**Hand-over after visit: sheet loader for a furniture panel shop**

The customer cuts furniture parts from raw and coated board. Two people now lift every sheet from the stack onto the infeed conveyor. They want a two-leg gantry loader with a vacuum head that takes the top sheet, carries it across and sets it down. Dealers expect to sell 60 a year.

**Work**
- Sheets up to 100 kg and 2440 x 1220 mm, down to 1200 x 800 mm.
- Top of stack between 150 and 1500 mm above the floor. The conveyor is 900 mm high.
- Stack and conveyor centres are 2.0 m apart, with the sheets' long sides square to the travel.
- Three sheets a minute, two shifts a day.

**Site**
- Indoors, with fine wood dust. Nobody will grease it daily.
- 4.8 m clear height, and 6 m of floor length including the controls.
- At least 3.4 m clear between the legs at floor level, for the pallet and conveyor.
- Concrete floor, up to 10 mm out of level under the legs. Complete machine no more than 1800 kg.
- 400 V three-phase, 7 kW connected.
- The customer supplies the fence. Its gate contact or light curtain must stop our machine.

**Safety and upkeep**
- If the mains fails, neither axis may run on or sink. A 100 kg raw board must stay up for 30 s while an alarm sounds.
- A failed control must not let the carriage or the lift run off its guides.
- Their fitter has hand tools and a forklift, and must be able to change a drive safely.

**Our side**
We are a medium-sized machinery builder with turning, milling, grinding, sheet and plate work, welding, coating and electrical assembly. Regular suppliers cover castings, forgings, gears, heat treatment, extrusions, mouldings, rubber and automation parts.

The designer's answer:

**What the sheets and the site ask for**

I estimate the carriage with its drives at 170 kg, the lifting ram at 125 kg and the head at 50 kg. With a 100 kg sheet, 445 kg travels and 275 kg is lifted. I plan for 1.5 m/s² on both axes.

**Standing up under an overhanging load**

1. **One beam, with the ram in front.** Twin beams with the ram between them would balance the load, but they need two long weldments and two aligned guide faces. One 380 x 250 x 8 mm box is stiff enough. With I = 2.0 x 10⁸ mm⁴ and a 4.21 m span, 445 kg at the middle bends it 0.16 mm. The overhang's twist moves the lowest cups 0.2 mm sideways and tilts their 2.1 m rows by 0.2 mm, little beside their 30 mm of spring travel.

2. **Flared legs.** The ram's centre is 316 mm in front of the beam's middle. Straight legs 250 mm deep would end at 125 mm, so the load would hang outside them, with only the frame's own weight and the anchors against tipping. These legs flare below a knee, and the front levelling screws stand at 675 mm. The ram's centre falls 359 mm inside them.

3. **Folded plate legs.** At 120 legs a year, 8 mm laser-cut plates with at most one fold need no pattern or press tool. A haunch widens each leg under the beam joint, above the path of the sheets.

**Reaching the stack and the conveyor**

4. **Traverse: 2450 mm.** The 2.0 m between centres leaves 225 mm at each end. With the two centred under the beam, that keeps normal work out of the 220 mm slow zones.

5. **Lift: 1600 mm, with a rigid ram.** The cups reach from 85 to 1685 mm above the floor. A telescopic ram would be lower when raised, but adds a second set of guides. The rigid 180 x 140 x 5 mm tube rises to 4310 mm, which the roof allows.

6. **Rack drives.** A 32 mm ball screw about 2 m between bearings has a critical speed near 1000 rpm. At 20 mm lead, 0.63 m/s needs 1890 rpm. A rack has no such limit, and one 30-tooth, module 2 pinion serves both axes.

| | Traverse | Lift |
|---|---|---|
| Force needed | 445 x 1.5 = 670 N, plus friction | 275 x (9.81 + 1.5) = 3110 N |
| Motor and reducer | 4.77 N m, 8:1 | 9.55 N m, 15:1 |
| Rated force at 90 % efficiency | 1140 N | 4300 N |
| Speed | 1.18 m/s | 0.63 m/s |

   At 4300 N the tooth root sees 4300 / (24 x 2 x 0.36) = 250 MPa, so the pinion is case-hardened 16MnCr5. The motor's 2.5-fold peak would bring 620 MPa there, and 322 N m to a reducer rated for 300, so the drive's torque must be limited and the tooth checked at that limit. The lift reducer's output bearings carry the pinion.

7. **Offset lift motor.** The pinion's axis is 152 mm from the ram's centre. A 180 mm reducer in line with it would cut 28 mm into the ram. A flat parallel-shaft reducer puts the motor 260 mm out.

8. **Profile rails.** Size 30 rails stand 330 mm apart on the beam. Taking all 445 kg at the ram's centre, 179 mm from the rail seats, the couple is 4365 x 179 / 330 = 2.4 kN, shared by two blocks. Size 25 rails guide the ram.

**Gripping board that leaks**

9. **Thirty 60 mm cups.** At -60 kPa they hold 5.1 kN. Eight 115 mm cups have about the same area, but one bad seal loses an eighth of it instead of a thirtieth. Each cup has 30 mm of spring travel to follow a bowed sheet.

10. **Sixteen cups always open, fourteen opened by the sheet.** The open ones span 1080 mm, so they fit a 1200 mm sheet placed at the head's front end. Fourteen cups at the -50 kPa switch setting hold 2.0 kN, twice the heaviest sheet. Each rear cup has a valve whose pin the sheet pushes up. Hand valves could be left shut under a long sheet: its centre would hang under the last two open cups, which hold 2 x 141 = 282 N of its 981 N, and it would peel off.

11. **Pump on the leg, receivers behind the beam and on the floor.** A pump on the carriage would add about 40 kg to every move. A filter protects the dry vane pump from dust. The valve stays open to both receivers without power. With two cups unsealed, the 100 l behind the beam would last only 6.8 s, and 30 s take 441 l. More won't fit there, so a 400 l receiver stands anchored beside the right leg, between the first one and the filter.

**Stopping when something fails**

12. **Spring brakes on both motors.** Holding the lift takes 2700 x 0.03 / 15 = 5.4 N m at the motor. Its brake gives 16 N m.

13. **Slow zone, limit switch, buffer.** From full speed I estimate braking distances of 200 mm across, 110 mm down and 75 mm up. The zones are 220, 130 and 90 mm. If all else fails, the carriage brings 445 x 1.18² / 2 = 310 J to a 400 J buffer, provided that the motor no longer drives. The energy of its turning rotor comes on top and is still to be checked.

14. **Parking pin.** A 16 mm pin locks the ram to the carriage before a lift drive comes off.

**Cables, hoses and dust**

15. Cables run from the cabinet up inside the right leg to a plug box, then through one chain for each axis. The vacuum hose uses both chains. A lubricator feeds ten points: eight guide blocks and two felt pinions on the racks.

**Making 60 a year**

- **Legs, flanges, gussets and brackets:** laser-cut S235, folded where needed. Leg and beam flanges are faced after welding.
- **Beam, ram and head tubes:** sawn box section, drilled in jigs.
- **Guide seats:** bright flats up to 3.5 m long, beyond our mill's travel. They are held true in a jig, welded, stress-relieved and ground by 0.5 mm. The datum shoulders are separate strips, because our grinding takes off only 0.5 mm.
- **Carriage plate:** 19 mm, ground on both faces, then drilled in a jig.
- **Stops, flags and jack blocks:** sawn bar.
- **Pinions:** turned, hobbed, hardened, with the bore ground last.
- **Cup bars and brackets:** sawn aluminium profile and angle.
- **Cabinet and covers:** folded DC01 sheet, powder-coated.
- **Bought:** rails, racks, motors, reducers, chains, pump, receivers, valves, plungers, cups, buffers, sensors and electrical units.

**Assembly and service**

1. Level the legs, crane on the beam, then screw and dowel it.
2. Fit the traverse rails with their blocks, and the rack, against the shoulders.
3. Join ram and carriage on the bench. Crane them on together; two dowels hang them on the upper blocks while they are screwed.
4. Fit the end buffers. Jack each drive into its rack to set backlash, then screw and pin it.
5. Fit trays, receiver and chains, then the head, covers, pump, floor receiver and cabinet.
6. Test brakes, limits and the stop circuit before loading a sheet.

For service, the covers hang on pins while their screws are out. The plug box parts the moving cables from the fixed ones.

**Check against the brief**

Not yet in the model that follows: the speed monitor with its pickups, a sheet sensor at the head's rear end and a flow sensor in its hose. They hold up the release.

| Target | Verdict |
|---|---|
| 100 kg | Met for lifting, as long as the rear cups' valves open: grip is at least twice the weight at the switch setting; sideways hold when the traverse brake stops the carriage is to be tested. That dust doesn't jam the valves is to be tested too: nothing reports one that sticks shut, and with all of them shut a long sheet peels off. The rear sensor must stop the lift if that end stays down |
| Sheet sizes | Met: the cups span 2100 x 720 mm, or 1080 x 720 mm with the valves shut |
| Stack 150 to 1500 mm, conveyor 900 mm | Met: cups reach 85 to 1685 mm |
| 2.0 m between centres | Met: 2.45 m |
| Three a minute | Estimated 12 s a cycle with a low stack: 5 s traverse, 5.5 s lift, 1.5 s grip and release; to be tested |
| 4.8 m height | Met: 4.31 m, or 4.36 m with the upper buffer shut |
| 6 m length | Met: about 5.3 m with cabinet, floor receiver and the traverse chain's loop at the left end |
| 3.4 m between legs | Met: 3.81 m between the feet |
| 10 mm levelling | Met: 19 mm of screw travel |
| 1800 kg | Estimated piece by piece: 1640 kg and 84 kg for the floor receiver make 1724 kg; to be weighed |
| 400 V, 7 kW | Ratings total 6.24 kW: motors 6, controls 0.24; input losses to be measured. If they exceed the 0.76 kW left, the drives must be set so that both axes never pull at full power together |
| 30 s without mains | Estimated 175 s at a leak that starts at 10 m³/h and falls with the vacuum, and 34 s with two cups unsealed; both to be tested on raw board. With two unsealed the switches still release the lift, as the pump draws 40 x 0.5 = 20 m³/h at -50 kPa. Such a leak hardly falls with the vacuum, so the 500 x 0.38 = 190 l of air between -50 kPa and the -12 kPa at which the sheet drops leak in within 190 / 5.6 = 34 s. With three unsealed it takes only 190 / 7.5 = 25 s, which is too short, so the flow sensor must bar the lift then. Alarm met: the battery feeds PLC and horn, and even 10 A for 30 s takes only 0.08 of its 1.2 Ah |
| No run-on or sinking | Brakes sized for it; to be tested |
| Control failure | Missed by the buffers alone if a motor drives on at its peak, 2.5 times the rated force: 310 + 2850 x 0.042 = 430 J against 400 J across, and 275 x 0.63² / 2 + (10750 + 2700) x 0.035 = 525 J against 200 J on the lift going down. The slow-down and limit switches must cut the drive first; to be tested. They report only to the PLC and drives, so a separate safety speed monitor with its own speed pickups must read them, cut the power and set the brakes at once. Still to be worked out are its delay, which may cost top speed, the pickups' places on both axes and their leads through the chains |
| Site guard | Met: its socket feeds the safety relay. The stopping time, which sets a light curtain's distance, must be measured before release |
| No daily greasing | Lubricator fitted; refill interval to be tested |
| Two shifts in wood dust | Life of guides and gears not calculated; to be worked out before release, then tested |
| Safe drive change | Met by the parking pin: ram and head press 175 x 9.81 = 1720 N on 16 x 5 mm of tube wall, 21.5 MPa against a yield of 235; if the axis is dead between holes, the head must be propped first |

These points stay open:
- Cups don't shut themselves when they leak. With more than two unsealed, the vacuum switches mustn't release the lift, but the 500 l of vacuum can hide such a leak from them: three cups let in 27 m³/h, the pump draws about 18, and the 500 x 0.1 = 50 l between -60 and -50 kPa last 50 / 2.5 = 20 s. Whether the pressure lost along the hose shows the leak sooner is to be tested. The flow sensor must bar the lift at once.
- A sheet that ends less than 30 mm behind the middle of a pair of rear cups opens them but can't seal them. They use up the two leaks that the switches allow. A 1200 mm sheet flush with the front cups ends 12 mm behind the first such pair's middle, so it must be stacked to stand out 20 to 110 mm in front of them. The customer has yet to be asked whether that suits the shop.
- The brakes have little in hand within their slow zones: 20 mm across and down, and 15 mm up. As these are estimates, the distances must be measured, and the top speed cut if they come out longer.

design.py (build123d, millimetres) builds the pieces and their assembly, and ends with product, the parts list, where each made piece names the folder of its shop programs. Its other words: bodies: what moves as one, the first standing still; joins: how the copies of a body hold; joints: a tree, each at 0 in the pose drawn; loops: pins that close a linkage; couples: gears, screws, belts and cables; springs: their two ends; cables: drawn only; order: each copy with the way it comes from, and how far; show: about six seconds of the product at work; yearly: how many are made in a year; spec: the ratings, loads, sizes and flows of such a product; drives: what moves each axis; tools: tool points with their payload. Part 1 of 5:

FILE: design.py
"""Two-leg gantry vacuum sheet loader: 100 kg panels, rack-driven traverse and lift, 30 sprung cups."""

import math
from functools import cache

from build123d import *


# Beam
BEAM_L, BEAM_D, BEAM_H, BEAM_WALL, BEAM_R = 4500, 250, 380, 8, 12
BEAM_UNDER = 2070
BEAM_Z, BEAM_FACE = BEAM_UNDER + BEAM_H / 2, -BEAM_D / 2
BEAM_CAP_T = 6
BEAM_TUBE_L = BEAM_L - 2 * BEAM_CAP_T
GUSSET_T, GUSSET_BASE, GUSSET_TIP, GUSSET_H, GUSSET_X = 10, 48, 12, 140, (1890, 2215)
REAR_GUSSET_H = 100  # stays under the chain tray
NAME_PLATE, NAME_PLATE_AT = (705, 172, 1.5), (-1192, 2227)
WAY_D = 90  # cable way through leg and flanges into the beam
PLUG_BOX, PLUG_BOX_Z, PLUG_L = (240, 180, 110), 2300, 55  # on the beam's back over the right leg
RECEIVER_D, RECEIVER_L, RECEIVER_WALL, RECEIVER_OUT, RECEIVER_AT, UNION_L = 324, 1350, 2.5, 182, (775, 2290), 40  # behind the beam
RECEIVER_SCREWS = [(sx * (RECEIVER_L / 2 + 30), sy * 70) for sx in (-1, 1) for sy in (-1, 1)]
RECEIVER_SLOT = 6  # how far a screw can shift along the slotted foot
TANK_AT, TANK_D, TANK_Z, TANK_WALL = (2660, 430), 600, (150, 1650), 3  # the floor receiver, beside the right leg
TANK_IN_Y = RECEIVER_OUT - BEAM_FACE - TANK_AT[1]  # in line with the receiver behind the beam
TANK_ANCHORS = [(sx * 180, sy * 325) for sx in (-1, 1) for sy in (-1, 1)]  # for M10 floor anchors, clear of the tank's side

# Legs
LEG_W, LEG_WALL = 290, 8
LEG_X = (BEAM_L - LEG_W) / 2
FOOT_W, FOOT_T, FOOT_FRONT, FOOT_REAR = 400, 16, -720, 570
JACKS = [(s * 172, y) for s in (-1, 1) for y in (-675, 525)]
ANCHOR_D, ANCHORS = 24, [(s * 172, y) for s in (-1, 1) for y in (-550, 400)]  # for M20 floor anchors
KNEE, FLARES = 1010, {-1: 575, 1: 420}  # how far the leg flares to the front and to the rear
FLARE_RISE = KNEE - FOOT_T
HAUNCH_RUN, HAUNCH_RISE = 135, 190
HATCH, HATCH_UP = (200, 150, 2), 150
HATCH_SCREWS = [(sx * 88, sy * 63) for sx in (-1, 1) for sy in (-1, 1)]
FLANGE_L, FLANGE_W, FLANGE_T, FLANGE_X = 500, 350, 20, 2050
FLANGE_SCREWS = [(-218 + 110 * k, s * 150) for k in range(5) for s in (-1, 1)] + [(222, -50), (222, 50)]
FLANGE_DOWELS = [(-53, -150), (57, 150)]
FLANGE_STOCK = 22
LEG_TOP = BEAM_UNDER - 2 * FLANGE_T
DIAPHRAGM_T, DIAPHRAGM_Z, DIAPHRAGM_WINDOW, DIAPHRAGM_PLAY = 6, (1018, 1580), 150, 2.5
ENTRY_Z, LEG_EARTH_Y = 85, -100  # cable entry and earth screw in the right leg's outer side

# Profile rails: width, height, screw, pitch, counterbore and its depth; blocks: width, length, height over the seat, screw, pattern
RAIL_30, BLOCK_30 = (28, 26, 8, 80, 14, 12), (90, 97, 42, 10, 72, 52)
RAIL_25, BLOCK_25 = (23, 22, 6, 60, 11, 9), (70, 84, 36, 8, 57, 45)
# The seats are longer than the mill's travel, and a wheel takes only 0.5. So each datum shoulder is a strip welded to its seat; the seats are held true in a jig,
# packed where the straightened tube still bows, stitch-welded against a counter-bow of 0.5, and ground after stress relief
SEAT_T, SEAT_W, GRIND, SHOULDER = 12, 40, 0.5, (5.5, 4)
RAIL_SEAT, RACK_SEAT_W, RACK_BED = (-23, 17), 25, 16  # racks overhang their beds, so that the pinions run 4 clear of the seats
X_RAIL_L, X_RAIL_Z = 3520, (BEAM_Z - 165, BEAM_Z + 165)
X_SEAT_Y = BEAM_FACE - SEAT_T
X_BLOCKS = [(s * x, z) for x, z in zip((300, 390), X_RAIL_Z) for s in (-1, 1)]

# Racks and pinions, module 2, 20 degrees
MODULE, TEETH, PINION_W, BACKLASH, SHAFT_D = 2, 30, 40, 0.16, 32
PINION_R, TOOTH_PITCH = MODULE * TEETH / 2, math.pi * MODULE
KEY_W, KEY_H, KEY_L, KEYWAY_TO, KEYWAY_R = 10, 8, 36, 19.3, 0.5  # DIN 6885 A
END_WASHER_D, END_WASHER_T = 44, 6
RACK_W, RACK_TEETH, RACK_HOLE_UP = 24, 175, 9
RACK_L, RACK_LINE = RACK_TEETH * TOOTH_PITCH, RACK_W - MODULE
RACK_HOLES = [RACK_L / 2 + 125 * k for k in range(-4, 5)]
RACK_PINS = [25, RACK_L - 25]
FELT_TEETH, FELT_W, FELT_X, FELT_Z = 18, 22, 130, 2410  # felt pinions grease the racks
FELT_R = MODULE * FELT_TEETH / 2
X_RACK_FROM, X_RACK_BACK, X_RACKS = -1745, 2370, 3
RACK_SEAT_L = round(X_RACKS * RACK_L)

# Ends of travel. A cam and a switch hold each axis to 150 mm/s in its slow zone, and set the brake if it comes in faster.
# From full speed with 100 kg the brakes, with 50 ms to close, stop the traverse in 200 and the lift in 110 going down and 75 going up.
X_SLOW, Z_SLOW_DOWN, Z_SLOW_UP = 220, 130, 90
LIMIT_PAST, OVERRUN = 2, 12  # from the end of the range to the limit switch and to the buffer
BUFFER_X, BUFFER_BLOCK, BUFFER_OUT, BUFFER_D, BUFFER_L, BUFFER_BASE = 1770, (50, 110, 85), 40, 65, 60, (76, 106, 5)
BUFFER_SCREWS, BUFFER_SINK, BASE_SCREWS = [(sx * 13, sy * 24) for sx in (-1, 1) for sy in (-1, 1)], 35, [(0, -45), (0, 45)]
STRIKER, STRIKER_SCREWS, STRIKER_SINK, STRIKER_PIN = (60, 68, 45), [(14, -18), (14, 18)], 30, (-12, 0)
SWITCH, SWITCH_HOLES, BLOCK_SWITCH_H = (50, 20, 8), (-15, 3), 30
SWITCH_FACE = 16  # the middle of the sensing face, at the end away from the lead; a switch has tripped when its target's edge is there
FLAG, FLAGS = (60, 20, 20), [(-1675, 2310), (972, 2212)]  # on the beam's face
SLOW_CAM, SLOW_AT, SLOW_GAP = (280, 20, 15), (140, -20), 3  # on the beam's top and the ram's back
STRIP_SCREW_IN, STRIP_FLOOR = 15, 8  # screws of flags and cams
SLOW_BRACKET, SLOW_BRACKET_SCREWS = (60, 36, 4), [(-15, 24), (15, 24)]
SLOW_BRACKET_TOP = BEAM_UNDER + BEAM_H + SLOW_CAM[2] + SLOW_GAP + BLOCK_SWITCH_H + SLOW_BRACKET[2]

# Carriage; x from the ram's middle
CARRIAGE_X, X_TRAVEL = -25, 2450
COVER_HALF, COVER_GAP, COVER_LOW, COVER_HIGH, COVER_FRONT, COVER_T = 470, 99, 2055, 2700, -385, 2
COVER_CORNER = (298, 2290)  # the cut corner runs from this x at the bottom to this z at the side
COVER_SIDE_SCREWS, COVER_TOP_SCREW = (2340, 2580), 448
COVER_PINS, KEYHOLE = (2380, 2635), (12, 7.5, 10)  # the covers hang on these while their screws are out
PLATE_T, PLATE_BACK = 19, X_SEAT_Y - BLOCK_30[2]
PLATE_FACE, PLATE_HALF = PLATE_BACK - PLATE_T, COVER_HALF - COVER_T
PLATE_LOW, PLATE_NOTCH = 2047, (380, 2141, BEAM_Z - STRIKER[1] / 2)
PLATE_RELIEF = (500, 15)  # in its lower edge: the ram's foot and hoses rise into it as the buffer shuts
STRIKER_X = PLATE_HALF - STRIKER[0] / 2
X_SWITCHES = [(x - math.copysign(X_TRAVEL / 2 + LIMIT_PAST + (FLAG[0] + SWITCH[0]) / 2, x), z) for x, z in FLAGS]  # behind the plate, each with its face toward its flag
DRIVE_X = 260
X_PINION_Z = X_RACK_BACK - RACK_LINE - PINION_R
X_RATIO, X_MOTOR_NM, Z_RATIO, Z_MOTOR_NM, MOTOR_RPM, GEAR_EFFICIENCY = 8, 4.77, 15, 9.55, 3000, 0.9
DRIVE_PLATE, DRIVE_PILOT = (180, 145, 12), 90
DRIVE_PLATE_SCREWS = [(sx * 75, sy * 55) for sx in (-1, 1) for sy in (-1, 1)]
DRIVE_PLATE_PINS = [(-80, -32), (80, 32)]
PUSHER, PUSHER_SCREWS, PUSHER_GAP = (16, 34, 16), [(0, -11), (0, 11)], 4  # its screw sets a drive's backlash
PUSHER_OFF = PUSHER_GAP + PUSHER[0] / 2
X_PUSHER = (DRIVE_X, X_PINION_Z - DRIVE_PLATE[1] / 2 - PUSHER_OFF)
ELBOW_OUT, ELBOW_UP, X_SHAFT_OUT = 97, 160, 35
X_REDUCER_PCD, X_MOTOR_PCD, Z_MOTOR_PCD = 130, 145, 200
Z_DRIVE_Z, Z_SHAFT_OUT = 2320, 6
STOOL, STOOL_FLOOR, STOOL_POST = (140, 250, 80), 15, 35
STOOL_SCREWS = [(sx * 50, sy * 50) for sx in (-1, 1) for sy in (-1, 1)]
EAR_W, EAR_T, EAR_Y = 100, 15, 108
STOOL_TAPS = [(sx * 32, sy * EAR_Y) for sx in (-1, 1) for sy in (-1, 1)]
STOOL_PINS, EAR_PINS = [(0, -65), (0, 65)], [(0, -EAR_Y), (0, EAR_Y)]
Z_PUSHERS = [(-EAR_W / 2 - PUSHER_OFF, y) for _, y in EAR_PINS]
Z_REDUCER_Y = PLATE_FACE - STOOL[2]
Z_REDUCER_DEEP = Z_REDUCER_Y - COVER_FRONT
LEAD_HOLE, LEAD_HOLE_D = (-250, 2490), 64
WINDOWS = [(DRIVE_X, 2628, 70, 100), (382, 2525, 70, 70), (-250, 2495, 90, 60), (0, 2330, 150, 190)]  # for cables and grease lines
STOP_X, STOP, STOP_OUT, STOP_BUFFER = -155, (50, 60, 60), 35, 50
STOP_SCREWS, STOP_SINK, STOP_PIN = [(-13, 14), (13, 14)], 15, (0, -15)
SPLITTER, SPLITTER_AT, OILER_AT = (130, 40, 24), (-250, 2630), (-445, 2570)
PLATE_EARTH = (100, 2665)

# Ram
RAM_W, RAM_D, RAM_WALL, RAM_R, RAM_LOW, RAM_TOP, RAM_CAP_T = 180, 140, 5, 10, 1600, 3900, 5
RAM_L = RAM_TOP - RAM_CAP_T - RAM_LOW
Z_UP, Z_DOWN = 410, 1190
Z_SEAT_Y = PLATE_FACE - BLOCK_25[2]
RAM_BACK = Z_SEAT_Y - SEAT_T
RAM_Y, RAM_FACE = RAM_BACK - RAM_D / 2, RAM_BACK - RAM_D
Z_RAIL_X, Z_RAIL_L, Z_RAIL_MID, Z_BLOCK_Z = 50, 2220, 2750, (2178, 2548)  # the blocks stay clear of the lugs with a buffer shut
Z_RACK_BACK, Z_RACK_FROM, Z_RACKS = -100, 1640, 2
Z_SEAT_L, WIDE_SEAT, Z_RACK_Y = 2280, (Z_RACK_BACK - RACK_BED, -36), RAM_BACK + GRIND
Z_PINION_X = Z_RACK_BACK - RACK_LINE - PINION_R
LUG, LUG_X, LUG_Z, LUG_FOOT, LUG_HEAD, LUG_SINK = (105, 75, 50), -127.5, (1652.5, 3852.5), 25, 52, 11
LUG_SCREWS, LUG_PINS = [(39.5, -10), (39.5, 10)], [(39.5, -27), (39.5, 27)]
LUG_ENDS = {1: LUG_Z[0] + LUG[1] / 2 + Z_UP, -1: LUG_Z[1] - LUG[1] / 2 - Z_DOWN}  # the lugs' faces at the ends of the range, going up and down
STOP_Z = [z + way * (OVERRUN + STOP_BUFFER + STOP[1] / 2) for way, z in LUG_ENDS.items()]
Z_SWITCHES = [(-114, z + way * (LIMIT_PAST + SWITCH[1] / 2)) for way, z in LUG_ENDS.items()]
Z_SLOW_AT = (16, 2455)
CAM_REACH = SLOW_CAM[0] / 2
X_CAMS = [(SLOW_AT[0] + SWITCH_FACE + s * (X_TRAVEL / 2 - X_SLOW + CAM_REACH), SLOW_AT[1]) for s in (-1, 1)]
Z_CAMS = [Z_SLOW_AT[1] + SWITCH_FACE + z for z in (Z_SLOW_UP - Z_UP - CAM_REACH, Z_DOWN - Z_SLOW_DOWN + CAM_REACH)]
PARK_AT, PARK_D, PARK_THREAD, PARK_STROKE = (-14, 2495), 16, (24, 2), 18  # the pin that holds the ram for service
PARK_HOLES = [PARK_AT[1] + 100 * k for k in range(-4, 12)]
RAM_FOOT, RAM_FOOT_T, HEAD_PLATE_T = 250, 15, 12
HEAD_SCREWS = [(s * 107, y) for s in (-1, 1) for y in (-105, -35, 35, 105)]
HEAD_DOWELS = [(-107, -70), (107, 70)]
DUCT, DUCT_WALL, DUCT_Z = (78, 106), 2, (1670, 2670)
BOX, BOX_Z = (160, 135, 70), 1728
RAM_HOLE, RAM_HOLE_Z, MULTICORE_LANE, BOX_HOLE = 30, 1828, 25, 80  # where the multicore leaves the duct, and a hand hole under the box
BOX_SCREWS = [(-65, 52), (65, -52)]
BOX_GLANDS, BOX_GLAND_L = [(s * 68, out) for out in (30, 57) for s in (-1, 1)], 18  # underneath, beside the vacuum switches
GAUGE, GAUGE_X, GAUGE_Z, GAUGE_SCREWS, GAUGE_PLUG = (52, 40, 45), (-28, 28), 1632, [(-19, 0), (19, 0)], (-14, 26)
VALVE_AT, VALVE_PLATE = (114, -412, 1672), (118, 50, 4)

# Head; x and y from the ram's middle
SPINE_W, SPINE_H, SPINE_WALL, SPINE_L, SPINE_CAP_T = 140, 70, 4, 1400, 3
SPINE_TOP = RAM_LOW - RAM_FOOT_T - HEAD_PLATE_T
SPINE_HOLE_D, SPINE_HOLES, SPINE_CAP_HOLES = 18, [80 * k for k in range(-3, 4)], (-48, -16, 16, 48)
CROSS_W, CROSS_H, CROSS_WALL, CROSS_L, CROSS_Y = 60, 50, 3, 620, 640
BAR, BAR_L, BAR_X = 40, 2080, 280
BAR_TOP = SPINE_TOP - SPINE_H - CROSS_H
SLOT_SCREWS = [(-12, 0), (12, 0)]
BRACKET_OUT, BRACKET_W, BRACKET_T, CUP_OUT = 50, 40, 4, 30
CUP_X, CUP_D, CUP_LIP = BAR_X + BAR / 2 + CUP_OUT, 60, 1275
CUP_Y = [-1020, *[138 * k for k in range(-6, 7)], 1020]
CUPS = [(s * CUP_X, y) for s in (-1, 1) for y in CUP_Y]
FEELERS, FEELER_LEAD, FEELER_STROKE = [(s * CUP_X, -915) for s in (-1, 1)], 12, 45  # the rods hang lower than the cups' lips
PLUNGER_Z, STROKE, SPRING_L, SLEEVE = BAR_TOP - BAR, 30, 65, (-28, 24)
STEM_TOP, HOSE_UP, ELBOW_L = 44, 15, 24
MANIFOLD, MANIFOLD_Y, GALLERY_D, GALLERY_L = (40, 200, 32), 320, 15.25, 168
MANIFOLD_PORTS = [32 + 18 * k for k in range(8)]
MANIFOLD_SCREWS = [(14, 10), (-14, 188)]
G18, G38 = (9.73, 0.907), (16.66, 1.337)  # ISO 228 pipe threads: diameter, pitch

# Cable chains: pitch, height, width, pivot, greatest bend of a link, pivot over the mounting face
LINK, LINK_H, LINK_W, PIVOT_D, LINK_BEND, CHAIN_BASE = 76, 55, 100, 16, 36, 31
CHAIN_SCREWS = [(55, -18), (55, 18)]
X_CHAIN_AT, X_LINKS, X_LOOP, X_SAG, X_KNEE = (-860, 190, 2215), 34, 10, 10.5, 27
PAD = (50, 130, 15)
Z_CHAIN_SPAN = LINK / math.sin(math.radians(LINK_BEND / 2))
Z_CHAIN_AT, Z_LINKS, Z_LOOP = (RAM_W / 2 + PAD[2] + CHAIN_BASE + Z_CHAIN_SPAN, -262, 2690), 24, 10.5
TRAY_X, TRAY_W, TRAY_WALLS, TRAY_T = (-2200, -770), 128, (80, 40), 2
TRAY_SCREWS, TRAY_SCREW_UP = [-2150 + 330 * k for k in range(5)], 62
CABLE_TRAY_X, CABLE_TRAY_L, CABLE_TRAY_W, CABLE_TRAY_FLOOR, CABLE_TRAY_HOLES = (-560, 1640), 1098, 75, 2095, (-450, 0, 450)
CABLE_TRAYS = (CABLE_TRAY_X[0] + CABLE_TRAY_L / 2, CABLE_TRAY_X[1] - CABLE_TRAY_L / 2)
CABLE_TRAY_SCREWS = [middle + x for middle in CABLE_TRAYS for x in CABLE_TRAY_HOLES]
ARM_W, ARM_T, ARM_DROP = 90, 8, 90
TONGUE_L, TONGUE_W = 370, 40  # from the arm's middle along the hose
ARM_SCREWS = [(s * 28, z) for s in (-1, 1) for z in (2610, 2636)]
ANCHOR_W, ANCHOR_T, ANCHOR_REACH, ANCHOR_FOOT = 70, 6, 110, 50

# Pump and filter on the right leg; x from the leg's middle
SHELF_W, SHELF_OUT, SHELF_T, SHELF_Z, SHELF_DROP = 260, 520, 6, 1200, 182
SHELF_SCREWS = [(s * 108, z) for s in (-1, 1) for z in (1035, 1095, 1155)]
PUMP, PUMP_AT, PUMP_UP = (220, 495, 190), (10, -388), 48
PUMP_SCREWS = [(sx * 75, sy * 170) for sx in (-1, 1) for sy in (-1, 1)]
PIPE_X, PIPE_Z, RETURN_Z, HOSE_HOLE = 25, 1480, 1680, 40
FILTER_X, FILTER_OUT, FILTER_IN = -105, 80, 54
GLAND_AT = (95, 1160)

# Cabinet; x to the right and y into it, seen from its door
CABINET_AT, CABINET_W, CABINET_D, CABINET_H, CABINET_T = (2410, -942, 0), 550, 360, 1570, 1.5
PLINTH_H, PLINTH_T, RETURN_W, HEADER = 100, 2, 35, 58
DOOR_W, DOOR_D, DOOR_Z = CABINET_W - 36, 20, (112, 1506)
SEAL_W, SEAL_T, DOOR_GAP, SILL_H = 9, 5, 3.5, 74  # the door's rim squeezes the foam by 30 %
SOLE_T, SOLE_ANCHORS = 8, [(sx * 200, y) for sx in (-1, 1) for y in (200, 320)]  # for M10 floor anchors, reached from behind
PANEL, PANEL_AT = (305, 285, 2), (-12, 1248)
PANEL_SCREWS = [(sx * 142, sy * 132) for sx in (-1, 1) for sy in (-1, 1)]
SCREEN_CUT, SCREEN_UP = (192, 138), 30
BUTTONS = [(-85, -85), (0, -85), (85, -85)]
LOCK_AT, LOCK_CUT, LOCK_PIVOT, CAM_L = (-196, 810), (26, 116), 42, 54
CAM_AT, CAM_T = -DOOR_D - CABINET_T - 0.1, 3  # behind the cabinet's return flange
HINGE_AT, KNUCKLE_D, LEAF_L = (DOOR_W / 2 + 8, 6 - DOOR_D), 11, 40
ISOLATOR_AT, HINGE_Z = (90, 1400), (300, 1320)
FAN_Z, FAN_CUT = (480, 1400), 124
HORN_AT, GUARD_AT = (250, 1500), (250, 300)  # in the fan's side
RESISTOR, RESISTOR_Z, RESISTOR_LEAD = (200, 480, 110), 1250, (-255, 940)  # outside on the back wall
RESISTOR_SCREWS = [(sx * (RESISTOR[0] / 2 + 14), sy * 200) for sx in (-1, 1) for sy in (-1, 1)]
MAINS_AT, MAINS_HOLE, WAY_AT = (CABINET_W / 2 - 30, ISOLATOR_AT[0]), 25.5, (-195, 90)  # cable holes in the floor
PLINTH_WAY, PLINTH_WAY_Z = (100, 66), 43
PLINTH_VENT, PLINTH_VENTS, PLINTH_VENT_Z = (36, 12), [47 * (k - 4.5) for k in range(10)], 66
FLOOR_EARTH, DOOR_EARTH = (150, 200), (PANEL_AT[0] + 125, PANEL_AT[1] - 40)  # weld studs
# cables from the cabinet: their lane in the bundle (up, across), and their diameter
LANES = {"lift motor": (-9, 3, 13), "lift encoder": (-7, -22, 7), "head": (0, -11, 9), "switches": (0, -31, 6), "traverse motor": (8, 3, 12), "traverse encoder": (7, -22, 7),
         "carriage earth": (16, -10, 5), "pump": (0, 24, 10), "frame earth": (-18, 22, 6)}
SOCKETS = {key: (40 * (k // 2) - 60, 75 - 40 * (k % 2)) for k, key in enumerate(list(LANES)[:7])}  # in the plug box's side: up, out
HOSE_D, HOSE_LANE = 25, (0, 24)
CLIP_W, CLIP_T, CLIP_WALL, CLIP_EAR = 15, 1.6, 3, 15
# clips on the chain arm: the lead's diameter, its x from the arm's middle, its y, the side of the screw that it lies on, and the arm's face
CLIPS = {"Hose clip": (HOSE_D, 320, X_CHAIN_AT[1] + HOSE_LANE[1], 1, "under"), "Multicore clip": (LANES["head"][2], 355, X_CHAIN_AT[1] - MULTICORE_LANE, -1, "under"),
         "Motor lead clip": (LANES["lift motor"][2], -30, -100, 1, "top"), "Encoder lead clip": (LANES["lift encoder"][2], -30, -75, -1, "top")}
BACK_PLATE, BACK_PLATE_Z, STANDOFF_L = (470, 1260, 2.5), 850, 20
BACK_PLATE_Y = CABINET_D - STANDOFF_L
STANDOFFS = [(sx * 215, BACK_PLATE_Z + sz * 610) for sx in (-1, 1) for sz in (-1, 1)]
DIN_L, DIN_Z, TRUNKING_Z = 440, (1400, 1160, 480), (1285, 1040, 600)
DIN_SCREW_X = (-210, 210)
# units on the DIN rails: rail, x of each copy, width, height, depth
DIN_UNITS = {"Breaker bank": (0, [-120], 162, 85, 72), "Power supply": (0, [0], 63, 125, 113), "Drive contactor": (0, [65, 115], 45, 85, 95), "Pump starter": (0, [170], 45, 130, 98),
             "PLC": (1, [-110], 182, 90, 86), "Safety relay": (1, [12], 45, 100, 115), "Brake relay": (1, [55, 85], 27, 80, 72), "Fuse block": (1, [123], 36, 90, 80),
             "Backup battery": (1, [175], 50, 120, 110), "Terminal strip": (2, [0], 360, 55, 48)}
# units screwed to the mounting plate: x, z, width, height, depth
PLATE_UNITS = {"Traverse drive": (-170, 850, 85, 215, 190), "Lift drive": (-25, 850, 110, 245, 205), "Mains filter": (150, 850, 55, 215, 85)}

# Fasteners: clearance holes, and head diameter and key of ISO 4762
CLEAR = {4: 4.5, 5: 5.5, 6: 6.6, 8: 9, 10: 11, 12: 13.5, 16: 17.5}
CAP_HEAD = {4: (7, 3), 5: (8.5, 4), 6: (10, 5), 8: (13, 6), 10: (16, 8), 12: (18, 10), 16: (24, 14)}
PITCH = {4: 0.7, 5: 0.8, 6: 1, 8: 1.25, 10: 1.5, 12: 1.75}

UP, DOWN, FORE, AFT, LEFT, RIGHT = (0, 0, 1), (0, 0, -1), (0, -1, 0), (0, 1, 0), (-1, 0, 0), (1, 0, 0)
ON_BASE, UNDER_TOP = (Align.CENTER, Align.CENTER, Align.MIN), (Align.CENTER, Align.CENTER, Align.MAX)


# ---- Features ----

def on(point, z=UP, x=None):
    """A place at the point, with its z axis that way."""
    return Location(Plane(point, x_dir=x or (AFT if abs(z[0]) > 0.9 else RIGHT), z_dir=z))


def front(x, y, z):
    """A place whose z axis points to the machine's front, and whose y axis points up."""
    return on((x, y, z), FORE)


def block(x, y, z, mode=Mode.ADD):
    """A box between two values on each axis."""
    with Locations((sum(x) / 2, sum(y) / 2, sum(z) / 2)):
        Box(abs(x[1] - x[0]), abs(y[1] - y[0]), abs(z[1] - z[0]), mode=mode)


def holes(place, points, d, depth):
    """Holes down from the XY plane of a place."""
    with Locations(*[place * Pos(*p) for p in points]):
        Cylinder(d / 2, depth, align=UNDER_TOP, mode=Mode.SUBTRACT)


def blind_taps(place, points, d, depth, pitch=None):
    """Tapped holes with their core holes three pitches deeper."""
    pitch = pitch or PITCH[d]
    holes(place, points, d, depth)
    holes(place, points, round(d - pitch, 1), depth + 3 * pitch)


def steps(rows, place=Location(), play=0.0, mode=Mode.ADD):
    """Round steps (diameter, from, to) along the z axis of a place."""
    for d, z0, z1 in rows:
        with Locations(place * Pos(0, 0, z0 - play)):
            Cylinder(d / 2 + play, z1 - z0 + 2 * play, align=ON_BASE, mode=mode)


def hexagon(flats, z0, z1, place=Location(), mode=Mode.ADD):
    with BuildSketch(Plane(place * Pos(0, 0, z0))) as section:
        RegularPolygon(flats / 2, 6, major_radius=False)
    extrude(section.sketch, amount=z1 - z0, mode=mode)


def prism(points, z0, z1, place=Location(), mode=Mode.ADD):
    plane = Plane(place * Pos(0, 0, z0))
    with BuildSketch(plane) as section:
        Polygon(*points, align=None)
    extrude(section.sketch, amount=z1 - z0, dir=plane.z_dir, mode=mode)


def slab(w, h, z0, z1, r, place=Location(), mode=Mode.ADD):
    """A plate with round corners."""
    with BuildSketch(Plane(place * Pos(0, 0, z0))) as outline:
        RectangleRounded(w, h, r)
    extrude(outline.sketch, amount=z1 - z0, mode=mode)


def tube(w, h, wall, r, z0, z1, place=Location()):
    with BuildSketch(Plane(place * Pos(0, 0, z0))) as section:
        RectangleRounded(w, h, r)
        RectangleRounded(w - 2 * wall, h - 2 * wall, r - wall, mode=Mode.SUBTRACT)
    extrude(section.sketch, amount=z1 - z0)


def flange(a, b, t, r, height=None, outline=None):
    """Folds a sheet (z = 0 to t) up at its edge a to b, the sheet lying to the left. The outline is (along the edge, height)."""
    along = Vector(b[0] - a[0], b[1] - a[1])
    length, along = along.length, along.normalized()
    with BuildSketch(Plane((*b, r + t), x_dir=along.cross(Vector(UP)), z_dir=-along)) as bend:
        Circle(r + t)
        Circle(r, mode=Mode.SUBTRACT)
        Rectangle(r + t, r + t, align=(Align.MIN, Align.MAX), mode=Mode.INTERSECT)
    extrude(bend.sketch, amount=length)
    wall = Location(Plane(a, x_dir=along, z_dir=along.cross(Vector(UP))))
    prism([(0, r + t), (length, r + t), *(outline or [(length, height), (0, height)])], r, r + t, wall)


def bent_strip(points, t, r, z0, z1, place=Location()):
    """Sheet folded along the z axis of a place: it lies to the left of the points, and all its folds turn one way."""
    ways = [(Vector(b) - Vector(a)).normalized() for a, b in zip(points, points[1:])]
    lefts = [Vector(-w.Y, w.X) for w in ways]
    mitres = [lefts[0], *[(a + b) / (1 + a.dot(b)) for a, b in zip(lefts, lefts[1:])], lefts[-1]]
    far = [Vector(p) + mitre * t for p, mitre in zip(points, mitres)]
    radii = (r + t, r) if ways[0].cross(ways[1]).Z > 0 else (r, r + t)
    plane = Plane(place * Pos(0, 0, z0))
    with BuildSketch(plane) as section:
        Polygon(*points, *[(p.X, p.Y) for p in reversed(far)], align=None)
        for corners, radius in zip((points[1:-1], far[1:-1]), radii):
            fillet([v for v in section.vertices() if any((Vector(v.X, v.Y) - Vector(c)).length < 0.01 for c in corners)], radius)
    extrude(section.sketch, amount=z1 - z0, dir=plane.z_dir)


def square_of(pcd):
    """Four holes at the corners of a square flange."""
    return [(sx * pcd / 2 * math.sqrt(0.5), sy * pcd / 2 * math.sqrt(0.5)) for sx in (-1, 1) for sy in (-1, 1)]


def pattern(across, along):
    return [(sx * along / 2, sy * across / 2) for sx in (-1, 1) for sy in (-1, 1)]


def around(middles, points):
    return [(u + x, v + y) for u, v in middles for x, y in points]


def upright(points):
    """A pattern turned a quarter to the left."""
    return [(-y, x) for x, y in points]


def strip_screws(size):
    return [(s * (size[0] / 2 - STRIP_SCREW_IN), 0) for s in (-1, 1)]


def rail_holes(rail, length):
    return [(rail[3] * (k + 0.5) - length / 2, 0) for k in range(round(length / rail[3]))]


def chain_bends(links, loop, sag=0.0, knee=0):
    """The bend at each pivot of a chain whose loop starts at that pivot, and whose free strand sags by that angle."""
    end = loop + (180 - sag) / LINK_BEND
    return [LINK_BEND * max(0, min(k + 1, end) - max(k, loop)) + sag / 2 * (k in (knee, knee + 1)) for k in range(links)]


def chain_places(bends):
    """Each link's first pivot and heading in the chain's plane, and the moving end's."""
    places, u, v, heading = [], 0.0, 0.0, 0.0
    for bend in bends:
        heading += bend
        places.append(Location((u, v, 0), (0, 0, heading)))
        u, v = u + LINK * math.cos(math.radians(heading)), v + LINK * math.sin(math.radians(heading))
    return [*places, Location((u, v, 0), (0, 0, heading))]


ACROSS, ALONG = on((0, 0, 0), RIGHT), front(0, 0, 0)  # for outlines in (y, z) and in (x, z)
HATCH_PLACE = on((0, FLARES[1] - BEAM_FACE, FOOT_T), (0, FLARE_RISE, FLARES[1]), LEFT) * Pos(0, HATCH_UP)
PLUG_PLACE = on((LEG_X, -BEAM_FACE, PLUG_BOX_Z), AFT, LEFT)
CAR, HEAD = Pos(CARRIAGE_X, 0, 0), Pos(CARRIAGE_X, RAM_Y, 0)
CABINET = Location(CABINET_AT, (0, 0, -90))
X_CHAIN_START, Z_CHAIN_START = on(X_CHAIN_AT, AFT, LEFT), CAR * on(Z_CHAIN_AT, FORE, UP)
X_BENDS, Z_BENDS = chain_bends(X_LINKS, X_LOOP, X_SAG, X_KNEE), chain_bends(Z_LINKS, Z_LOOP)
X_CHAIN = [X_CHAIN_START * p for p in chain_places(X_BENDS)]
Z_CHAIN = [Z_CHAIN_START * p for p in chain_places(Z_BENDS)]
ARM_X, ARM_UNDER = X_CHAIN[-1].position.X + CHAIN_SCREWS[0][0] - CARRIAGE_X, X_CHAIN[-1].position.Z + CHAIN_BASE
ANCHOR_X, ANCHOR_Z = Z_CHAIN_AT[0] + CHAIN_BASE, Z_CHAIN_AT[2] - CHAIN_SCREWS[0][0]
ANCHOR_SCREWS = [(ANCHOR_X + 36, ANCHOR_Z + s * 20) for s in (-1, 1)]
PAD_X, PAD_Z = Z_CHAIN[-1].position.X - CARRIAGE_X - CHAIN_BASE, Z_CHAIN[-1].position.Z - CHAIN_SCREWS[0][0]
TRAY_FLOOR = X_CHAIN_AT[2] - CHAIN_BASE - TRAY_T
STOOL_X = -DRIVE_X
FELTS = [(FELT_X, X_RACK_BACK - RACK_LINE - FELT_R), (Z_RACK_BACK - RACK_LINE - FELT_R, FELT_Z)]
SLOW_BRACKET_TAPS = [(SLOW_AT[0] + x, SLOW_BRACKET_TOP - down) for x, down in SLOW_BRACKET_SCREWS]
DATUM_D = 10  # dowels in the carriage plate: it hangs by two on the upper traverse blocks, and the left lift blocks bear on two
X_DATUMS = [(x, z + (BLOCK_30[0] + DATUM_D) / 2) for x, z in X_BLOCKS[2:]]
Z_DATUMS = [(-Z_RAIL_X - (BLOCK_25[0] + DATUM_D) / 2, z) for z in Z_BLOCK_Z]
OILER_SCREWS, SPLITTER_SCREWS, SWITCH_SCREWS = [(0, -40), (0, 40)], [(-56, 0), (56, 0)], [(x, 0) for x in SWITCH_HOLES]
X_SWITCH_TAPS = [(x + s * u, z) for s, (x, z) in zip((-1, 1), X_SWITCHES) for u in SWITCH_HOLES]
CLIP_SCREWS = [(x, y - side * (d / 2 + CLIP_EAR)) for d, x, y, side, _ in CLIPS.values()]
VALVE_SCREWS, VALVE_PLATE_SCREWS = [(0, -12), (0, 12)], [(42, 0), (82, 0)]
FILTER_SCREWS = [(FILTER_X + 50, PIPE_Z + s * 50) for s in (-1, 1)]


# ---- Legs ----

LEG_OUTLINE = [(BEAM_FACE - FLARES[-1], FOOT_T), (FLARES[1] - BEAM_FACE, FOOT_T), (-BEAM_FACE, KNEE), (-BEAM_FACE, LEG_TOP), (BEAM_FACE, LEG_TOP), (BEAM_FACE, KNEE)]
HAUNCH_LEAN = math.atan2(HAUNCH_RUN, HAUNCH_RISE)


def outer_plate(side):
    """Of the left (-1) or the right (1) leg, x from the leg's middle."""
    with BuildPart() as part:
        prism(LEG_OUTLINE, *sorted((side * LEG_W / 2, side * (LEG_W / 2 - LEG_WALL))), ACROSS)
    return part.part


def inner_plate(side):
    """Leans in at the top to form the haunch."""
    t, x, short = LEG_WALL, LEG_W / 2, LEG_WALL * math.sin(HAUNCH_LEAN)
    face = [(-side * (x + HAUNCH_RUN - short * math.tan(HAUNCH_LEAN)), LEG_TOP - short), (-side * x, LEG_TOP - HAUNCH_RISE), (-side * x, FOOT_T)]
    with BuildPart() as part:
        bent_strip(face[::side], t, t, -FOOT_REAR, -FOOT_FRONT, ALONG)
        prism(LEG_OUTLINE, -LEG_W, LEG_W, ACROSS, Mode.INTERSECT)
    return part.part


def flared_plate(side, way):
    """The front (-1) or rear (1) wall between a leg's side plates, folded at the knee."""
    t, x, lean = LEG_WALL, LEG_W / 2 - LEG_WALL, math.atan2(FLARES[way], FLARE_RISE)
    short = t * math.sin(lean)
    face = [(way * (BEAM_D / 2 + FLARES[way] - short * math.tan(lean)), FOOT_T + short), (way * BEAM_D / 2, KNEE), (way * BEAM_D / 2, LEG_TOP)]
    outline = [(-x, 0), (x, 0), (x, LEG_TOP), (t / math.cos(HAUNCH_LEAN) - LEG_W / 2 - HAUNCH_RUN, LEG_TOP), (-x, LEG_TOP - HAUNCH_RISE + t * math.tan(HAUNCH_LEAN / 2))]
    with BuildPart() as part:
        bent_strip(face[::way], t, t, -LEG_W, LEG_W, ACROSS)
        prism([(side * u, z) for u, z in outline], -FOOT_REAR, -FOOT_FRONT, ALONG, Mode.INTERSECT)
        if way > 0:
            slab(HATCH[0] - 50, HATCH[1] - 50, -t, 0, 10, HATCH_PLACE, Mode.SUBTRACT)
            holes(HATCH_PLACE, HATCH_SCREWS, 5, t)
    return part.part


def make_left_outer_plate():
    return outer_plate(-1)


def make_left_inner_plate():
    return inner_plate(-1)


def make_left_front_plate():
    return flared_plate(-1, -1)


def make_left_rear_plate():
    return flared_plate(-1, 1)


def make_right_outer_plate():
    """All cables enter here."""
    with BuildPart() as part:
        add(outer_plate(1))
        entry = on((LEG_W / 2, 0, ENTRY_Z), RIGHT)
        holes(entry, [(0, 0)], WAY_D, LEG_WALL)
        holes(entry, [(LEG_EARTH_Y, 0)], 6, LEG_WALL)
    return part.part


def make_right_inner_plate():
    with BuildPart() as part:
        add(inner_plate(1))
        holes(on((-LEG_W / 2, *GLAND_AT), LEFT), [(0, 0)], 20, LEG_WALL)
    return part.part


def make_right_front_plate():
    """Carries the pump shelf."""
    with BuildPart() as part:
        add(flared_plate(1, -1))
        holes(front(0, BEAM_FACE, 0), SHELF_SCREWS, 8, LEG_WALL)
        holes(front(0, BEAM_FACE, 0), [(PIPE_X, PIPE_Z)], HOSE_HOLE, LEG_WALL)
    return part.part


def make_right_rear_plate():
    """Carries the filter."""
    with BuildPart() as part:
        add(flared_plate(1, 1))
        back = on((0, -BEAM_FACE, 0), AFT, LEFT)
        holes(back, [(-FILTER_X, RETURN_Z)], HOSE_HOLE, LEG_WALL)
        holes(back, [(-x, z) for x, z in FILTER_SCREWS], 6, LEG_WALL)
    return part.part


def diaphragm(w, h):
    """Keeps a box square."""
    with BuildPart() as part:
        with BuildSketch() as outline:
            Rectangle(w, h)
            chamfer(outline.vertices(), 15)
            RectangleRounded(DIAPHRAGM_WINDOW, DIAPHRAGM_WINDOW, 40, mode=Mode.SUBTRACT)
        extrude(amount=DIAPHRAGM_T)
    return part.part


def make_leg_diaphragm():
    return diaphragm(LEG_W - 2 * LEG_WALL, BEAM_D - 2 * LEG_WALL)


def make_beam_diaphragm():
    """Slides in on the tube's floor with room for its tolerance, and a notch for its seam."""
    w, h = (size - 2 * (BEAM_WALL + DIAPHRAGM_PLAY) for size in (BEAM_D, BEAM_H))
    with BuildPart() as part:
        add(diaphragm(w, h))
        slab(40, 16, 0, DIAPHRAGM_T, 4, Pos(0, h / 2), Mode.SUBTRACT)
    return part.part


def make_foot_plate():
    with BuildPart() as part:
        slab(FOOT_W, FOOT_REAR - FOOT_FRONT, 0, FOOT_T, 5, Pos(0, (FOOT_FRONT + FOOT_REAR) / 2))
        holes(Pos(0, 0, FOOT_T), JACKS, 16, FOOT_T)
        holes(Pos(0, 0, FOOT_T), ANCHORS, ANCHOR_D, FOOT_T)
    return part.part


def make_hatch():
    with BuildPart() as part:
        slab(*HATCH[:2], 0, HATCH[2], 5)
        holes(Pos(0, 0, HATCH[2]), HATCH_SCREWS, CLEAR[5], HATCH[2])
    return part.part


def joint_flange(screw_hole):
    with BuildPart() as part:
        slab(FLANGE_L, FLANGE_W, 0, FLANGE_T, 5)
        top = Pos(0, 0, FLANGE_T)
        holes(top, FLANGE_SCREWS, screw_hole, FLANGE_T)
        holes(top, FLANGE_DOWELS, 12, FLANGE_T)
        holes(top, [(LEG_X - FLANGE_X, 0)], WAY_D + 20, FLANGE_T)
    return part.part


def make_leg_flange():
    return joint_flange(16)


def make_beam_flange():
    return joint_flange(CLEAR[16])


# ---- Beam ----

def make_beam():
    """Around its own axis, along x."""
    with BuildPart() as part:
        tube(BEAM_D, BEAM_H, BEAM_WALL, BEAM_R, -BEAM_TUBE_L / 2, BEAM_TUBE_L / 2, on((0, 0, 0), RIGHT))
        face, back = front(0, BEAM_FACE, -BEAM_Z), on((0, -BEAM_FACE, -BEAM_Z), AFT, LEFT)
        blocks = [(s * (BUFFER_X + BUFFER_BLOCK[0] / 2), BEAM_Z) for s in (-1, 1)]
        holes(face, around(blocks, BUFFER_SCREWS), 10, BEAM_WALL)
        holes(face, blocks, 12, BEAM_WALL)
        holes(face, around(FLAGS, strip_screws(FLAG)), 5, BEAM_WALL)
        holes(Pos(0, 0, BEAM_H / 2), around(X_CAMS, strip_screws(SLOW_CAM)), 5, BEAM_WALL)
        holes(back, [(-x, floor + TRAY_SCREW_UP) for floor, screws in ((TRAY_FLOOR, TRAY_SCREWS), (CABLE_TRAY_FLOOR, CABLE_TRAY_SCREWS)) for x in screws], 6, BEAM_WALL)
        holes(back, [(-x, z) for x, z in around([RECEIVER_AT], RECEIVER_SCREWS)], 8, BEAM_WALL)
        holes(back, [(-LEG_X, PLUG_BOX_Z)], WAY_D, BEAM_WALL)
        holes(back, around([(-LEG_X, PLUG_BOX_Z)], HATCH_SCREWS), 5, BEAM_WALL)
        holes(on((0, 0, -BEAM_H / 2), DOWN), [(-LEG_X, 0), (LEG_X, 0)], WAY_D, BEAM_WALL)
    return part.part


def make_beam_cap():
    with BuildPart() as part:
        slab(BEAM_D - 4, BEAM_H - 4, 0, BEAM_CAP_T, BEAM_R - 2)
    return part.part


def gusset(height):
    with BuildPart() as part:
        prism([(0, 0), (GUSSET_BASE, 0), (GUSSET_BASE, 12), (GUSSET_TIP, height), (0, height)], -GUSSET_T / 2, GUSSET_T / 2)
    return part.part


def make_gusset():
    return gusset(GUSSET_H)


def make_rear_gusset():
    return gusset(REAR_GUSSET_H)


def seat(length, lands, points, rebate=None):
    """A welded flat as ground: lands (from y, to y, height over the bed), and through holes (diameter, points). A rebate in its back runs to that y."""
    along = (-length / 2, length / 2)
    with BuildPart() as part:
        for y0, y1, top in lands:
            block(along, (y0, y1), (-SEAT_T, top))
        if rebate:
            block(along, (lands[0][0], rebate), (-SEAT_T, GRIND - SEAT_T), Mode.SUBTRACT)
        for d, where in points:
            holes(Pos(0, 0, GRIND), where, d, SEAT_T + GRIND)
    return part.part


def rack_holes(racks, row=RACK_HOLES):
    return [k * RACK_L + x for k in range(racks) for x in row]


RAIL_SEAT_LANDS = [(RAIL_SEAT[0], -RAIL_30[0] / 2, GRIND), (-RAIL_30[0] / 2, RAIL_SEAT[1], 0)]
RACK_SEAT_LANDS = [(RACK_HOLE_UP - RACK_BED, RACK_HOLE_UP, 0), (RACK_HOLE_UP, RACK_HOLE_UP - RACK_BED + RACK_SEAT_W, GRIND)]
RACK_SEAT_PINS = [(x - RACK_SEAT_L / 2, 0) for x in rack_holes(X_RACKS, RACK_PINS)]


def make_rail_seat():
    return seat(X_RAIL_L, RAIL_SEAT_LANDS, [(8, rail_holes(RAIL_30, X_RAIL_L))])


def make_rack_seat():
    return seat(RACK_SEAT_L, RACK_SEAT_LANDS, [(6, [(x - RACK_SEAT_L / 2, 0) for x in rack_holes(X_RACKS)]), (6, RACK_SEAT_PINS)])


def shoulder(length):
    """Its ground face is y = 0."""
    with BuildPart() as part:
        block((-length / 2, length / 2), (-SHOULDER[0], 0), (0, SHOULDER[1]))
    return part.part


def make_rail_shoulder():
    return shoulder(X_RAIL_L)


def make_rack_shoulder():
    return shoulder(RACK_SEAT_L)


def stop_block(size, screws, sink, pin):
    """Held down by sunk M10 screws; a 12 mm pin takes the shear."""
    top = Pos(0, 0, size[2])
    Box(*size, align=ON_BASE)
    holes(top, screws, CLEAR[10], size[2])
    holes(top, screws, 18, sink)
    holes(top, [pin], 12, size[2])


BUFFER_SEAT = on((-BUFFER_BLOCK[0] / 2, 0, BUFFER_OUT), LEFT, UP)


def make_buffer_block():
    """The buffer's 25 kN pulls 13 kN on each of the two inner screws."""
    with BuildPart() as part:
        stop_block(BUFFER_BLOCK, BUFFER_SCREWS, BUFFER_SINK, (0, 0))
        blind_taps(BUFFER_SEAT, BASE_SCREWS, 6, 10)
    return part.part


def switch_strip(size):
    with BuildPart() as part:
        Box(*size, align=ON_BASE)
        holes(Pos(0, 0, size[2]), strip_screws(size), CLEAR[5], size[2])
        holes(Pos(0, 0, size[2]), strip_screws(size), 10, size[2] - STRIP_FLOOR)
    return part.part


def make_switch_flag():
    return switch_strip(FLAG)


def make_slow_cam():
    """Covers its switch from the start of the slow zone until the buffer is shut."""
    return switch_strip(SLOW_CAM)


def make_name_plate():
    with BuildPart() as part:
        slab(*NAME_PLATE[:2], 0, NAME_PLATE[2], 10)
    return part.part


def tray(span, width, screws):
    """x along the beam; y from the beam's back."""
    t, (x0, x1) = TRAY_T, span
    block(span, (2 * t, width - 2 * t), (0, t))
    flange((x0, 2 * t), (x1, 2 * t), t, t, TRAY_WALLS[0])
    flange((x1, width - 2 * t), (x0, width - 2 * t), t, t, TRAY_WALLS[1])
    holes(front(0, 0, TRAY_SCREW_UP), [(x, 0) for x in screws], CLEAR[6] + 0.4, t)


def make_chain_tray():
    with BuildPart() as part:
        tray(TRAY_X, TRAY_W, TRAY_SCREWS)
        holes(Pos(X_CHAIN_AT[0], X_CHAIN_AT[1] + BEAM_FACE, TRAY_T), CHAIN_SCREWS, CLEAR[6], TRAY_T)
    return part.part


def make_cable_tray():
    """Two lengths lead from the plug box to the chain."""
    with BuildPart() as part:
        tray((-CABLE_TRAY_L / 2, CABLE_TRAY_L / 2), CABLE_TRAY_W, CABLE_TRAY_HOLES)
    return part.part


# ---- Pump shelf ----

def make_pump_shelf():
    """Upside down: its top is z = 0, and the leg's face y = 0."""
    t, r, half = SHELF_T, 8, SHELF_W / 2
    with BuildPart() as part:
        block((-half, half), (r + t, SHELF_OUT), (0, t))
        flange((-half, r + t), (half, r + t), t, r, SHELF_DROP)
        holes(front(0, 0, 0), [(x, SHELF_Z - z) for x, z in SHELF_SCREWS], CLEAR[8] + 1, t)
        holes(Pos(PUMP_AT[0], BEAM_FACE - PUMP_AT[1], t), PUMP_SCREWS, CLEAR[8], t)
    return part.part


def make_shelf_gusset():
    out, drop = SHELF_OUT - 35, SHELF_DROP - SHELF_T - 4
    with BuildPart() as part:
        prism([(12, 0), (out, 0), (out, 8), (10, drop), (0, drop), (0, 12)], -SHELF_T / 2, SHELF_T / 2)
    return part.part

# ---- Carriage ----

def plate_holes():
    """The carriage plate's holes through its face, {(kind, diameter): [(x, z)]}."""
    drive, stool, strikers = [(DRIVE_X, X_PINION_Z)], [(STOOL_X, Z_DRIVE_Z)], [(STRIKER_X, BEAM_Z)]
    both_sides = lambda points: [(s * x, z) for x, z in points for s in (-1, 1)]
    stops = lambda points: [(STOP_X + x, z + s * y) for s, z in zip((-1, 1), STOP_Z) for x, y in points]
    return {
        ("plain", CLEAR[10]): around(X_BLOCKS, pattern(*BLOCK_30[4:])),
        ("plain", CLEAR[8]): around(both_sides([(Z_RAIL_X, z) for z in Z_BLOCK_Z]), pattern(*BLOCK_25[:3:-1])),
        ("plain", 12): both_sides(around(strikers, [STRIKER_PIN])) + stops([STOP_PIN]),
        ("plain", 10): around(drive, DRIVE_PLATE_PINS) + around(stool, STOOL_PINS),
        ("reamed", DATUM_D): X_DATUMS + Z_DATUMS,
        ("fine", PARK_THREAD[0]): [PARK_AT],
        ("tapped", 10): around(drive, DRIVE_PLATE_SCREWS) + around(stool, STOOL_SCREWS) + stops(STOP_SCREWS) + both_sides(around(strikers, STRIKER_SCREWS)),
        ("tapped", 8): around([(ARM_X, 0)], ARM_SCREWS) + ANCHOR_SCREWS + FELTS,
        ("tapped", 6): around([OILER_AT], OILER_SCREWS) + around([X_PUSHER], upright(PUSHER_SCREWS)) + SLOW_BRACKET_TAPS + [PLATE_EARTH],
        ("tapped", 4): X_SWITCH_TAPS + around(Z_SWITCHES, SWITCH_SCREWS) + around([Z_SLOW_AT], upright(SWITCH_SCREWS)) + around([SPLITTER_AT], SPLITTER_SCREWS),
    }


def side_places(side, heights):
    """On a side edge of the carriage plate, in its own coordinates."""
    return [on((side * PLATE_HALF, z - BEAM_Z, PLATE_T / 2), (side, 0, 0)) for z in heights]


def cover_screw_places(side):
    return [*side_places(side, COVER_SIDE_SCREWS), on((side * COVER_TOP_SCREW, COVER_HIGH - COVER_T - BEAM_Z, PLATE_T / 2), AFT)]


def make_carriage_plate():
    """Its back is z = 0, and y = 0 is the beam's middle height."""
    low, high, (notch_x, notch_low, notch_high) = PLATE_LOW, COVER_HIGH - COVER_T, PLATE_NOTCH
    side = [(notch_x, low), (notch_x, notch_low), (PLATE_HALF, notch_high), (PLATE_HALF, high)]
    level = Pos(0, -BEAM_Z, 0)
    with BuildPart() as part:
        prism([*side, *[(-x, z) for x, z in reversed(side)]], 0, PLATE_T, level)
        slab(PLATE_RELIEF[0], 2 * PLATE_RELIEF[1], 0, PLATE_T, 10, level * Pos(0, low), Mode.SUBTRACT)
        for x, z, w, h in WINDOWS:
            slab(w, h, 0, PLATE_T, 15, level * Pos(x, z), Mode.SUBTRACT)
        holes(level * Pos(0, 0, PLATE_T), [(DRIVE_X, X_PINION_Z)], 150, PLATE_T)
        for (_, d), points in plate_holes().items():
            holes(level * Pos(0, 0, PLATE_T), points, d, PLATE_T)
        for place in [p for s in (-1, 1) for p in cover_screw_places(s) + side_places(s, COVER_PINS)]:
            blind_taps(place, [(0, 0)], 5, 10)
    return part.part


def cover(top_from, lip, lift=0):
    """A left cover, seen from inside: its front is z = 0. The top is whole from x = top_from outward, and a lip of that depth further in.
    The top lies on the carriage plate and the slanted flange only leans on its face, so it can't wedge. Raised by lift, it comes off its pins."""
    t, fold, deep = COVER_T, 2 * COVER_T, PLATE_BACK - COVER_FRONT
    outer, low, high = COVER_HALF - fold, COVER_LOW + fold - BEAM_Z, COVER_HIGH - fold - BEAM_Z
    heel, hip = Vector(COVER_CORNER[0] - 2, low), Vector(outer, COVER_CORNER[1] + 2 - BEAM_Z)
    gap = (hip - heel).normalized()
    with BuildPart() as part:
        prism([(COVER_GAP, low), (heel.X, heel.Y), (hip.X, hip.Y), (outer, high), (COVER_GAP, high)], 0, t)
        flange((190, low), (heel.X - 1, low), t, t, deep - PLATE_T - 12)
        flange(tuple(heel + gap)[:2], tuple(hip - gap)[:2], t, t, deep - PLATE_T)
        flange((outer, hip.Y + 1), (outer, high), t, t, deep)
        flange((outer, high), (COVER_GAP, high), t, t, outline=[(outer - COVER_GAP, lip), (outer - top_from, lip), (outer - top_from, deep), (0, deep)])
        for place in cover_screw_places(1):
            holes(Pos(0, 0, deep - PLATE_T) * place * Pos(0, 0, t), [(0, 0)], CLEAR[5] + 0.5, t)
        for place in side_places(1, COVER_PINS):
            with BuildSketch(Pos(0, 0, deep - PLATE_T) * place) as keyhole:
                with Locations((-lift, 0)):
                    Circle(KEYHOLE[0] / 2)
                if lift:
                    with Locations((-lift / 2, 0)):
                        SlotCenterToCenter(lift + 1, KEYHOLE[1])
            extrude(keyhole.sketch, amount=t, mode=Mode.SUBTRACT)
    return part.part


def make_left_cover():
    """The lift drive's opening runs out toward the ram, so that the cover slides off past the motor."""
    with BuildPart() as part:
        add(cover(190, 100))
        slab(2 * 186, 186, 0, COVER_T, 6, Pos(DRIVE_X - 186 / 2, Z_DRIVE_Z - BEAM_Z), Mode.SUBTRACT)
        holes(Pos(0, -BEAM_Z, COVER_T), [(-LEAD_HOLE[0], LEAD_HOLE[1])], LEAD_HOLE_D, COVER_T)
    return part.part


def make_right_cover():
    """Open above for the lift chain and the traverse motor."""
    with BuildPart() as part:
        add(mirror(cover(430, 24, KEYHOLE[2]), Plane.YZ, mode=Mode.PRIVATE))
    return part.part


def make_drive_plate():
    """Carries the traverse reducer."""
    w, h, t = DRIVE_PLATE
    with BuildPart() as part:
        with BuildSketch():
            RectangleRounded(w, h, 8)
            Circle(DRIVE_PILOT / 2, mode=Mode.SUBTRACT)
            with Locations(*DRIVE_PLATE_SCREWS):
                SlotCenterToCenter(4, CLEAR[10], rotation=90, mode=Mode.SUBTRACT)
        extrude(amount=t)
        holes(Pos(0, 0, t), square_of(X_REDUCER_PCD), CLEAR[8], t)
        holes(Pos(0, 0, t), DRIVE_PLATE_PINS, 10, t)
    return part.part
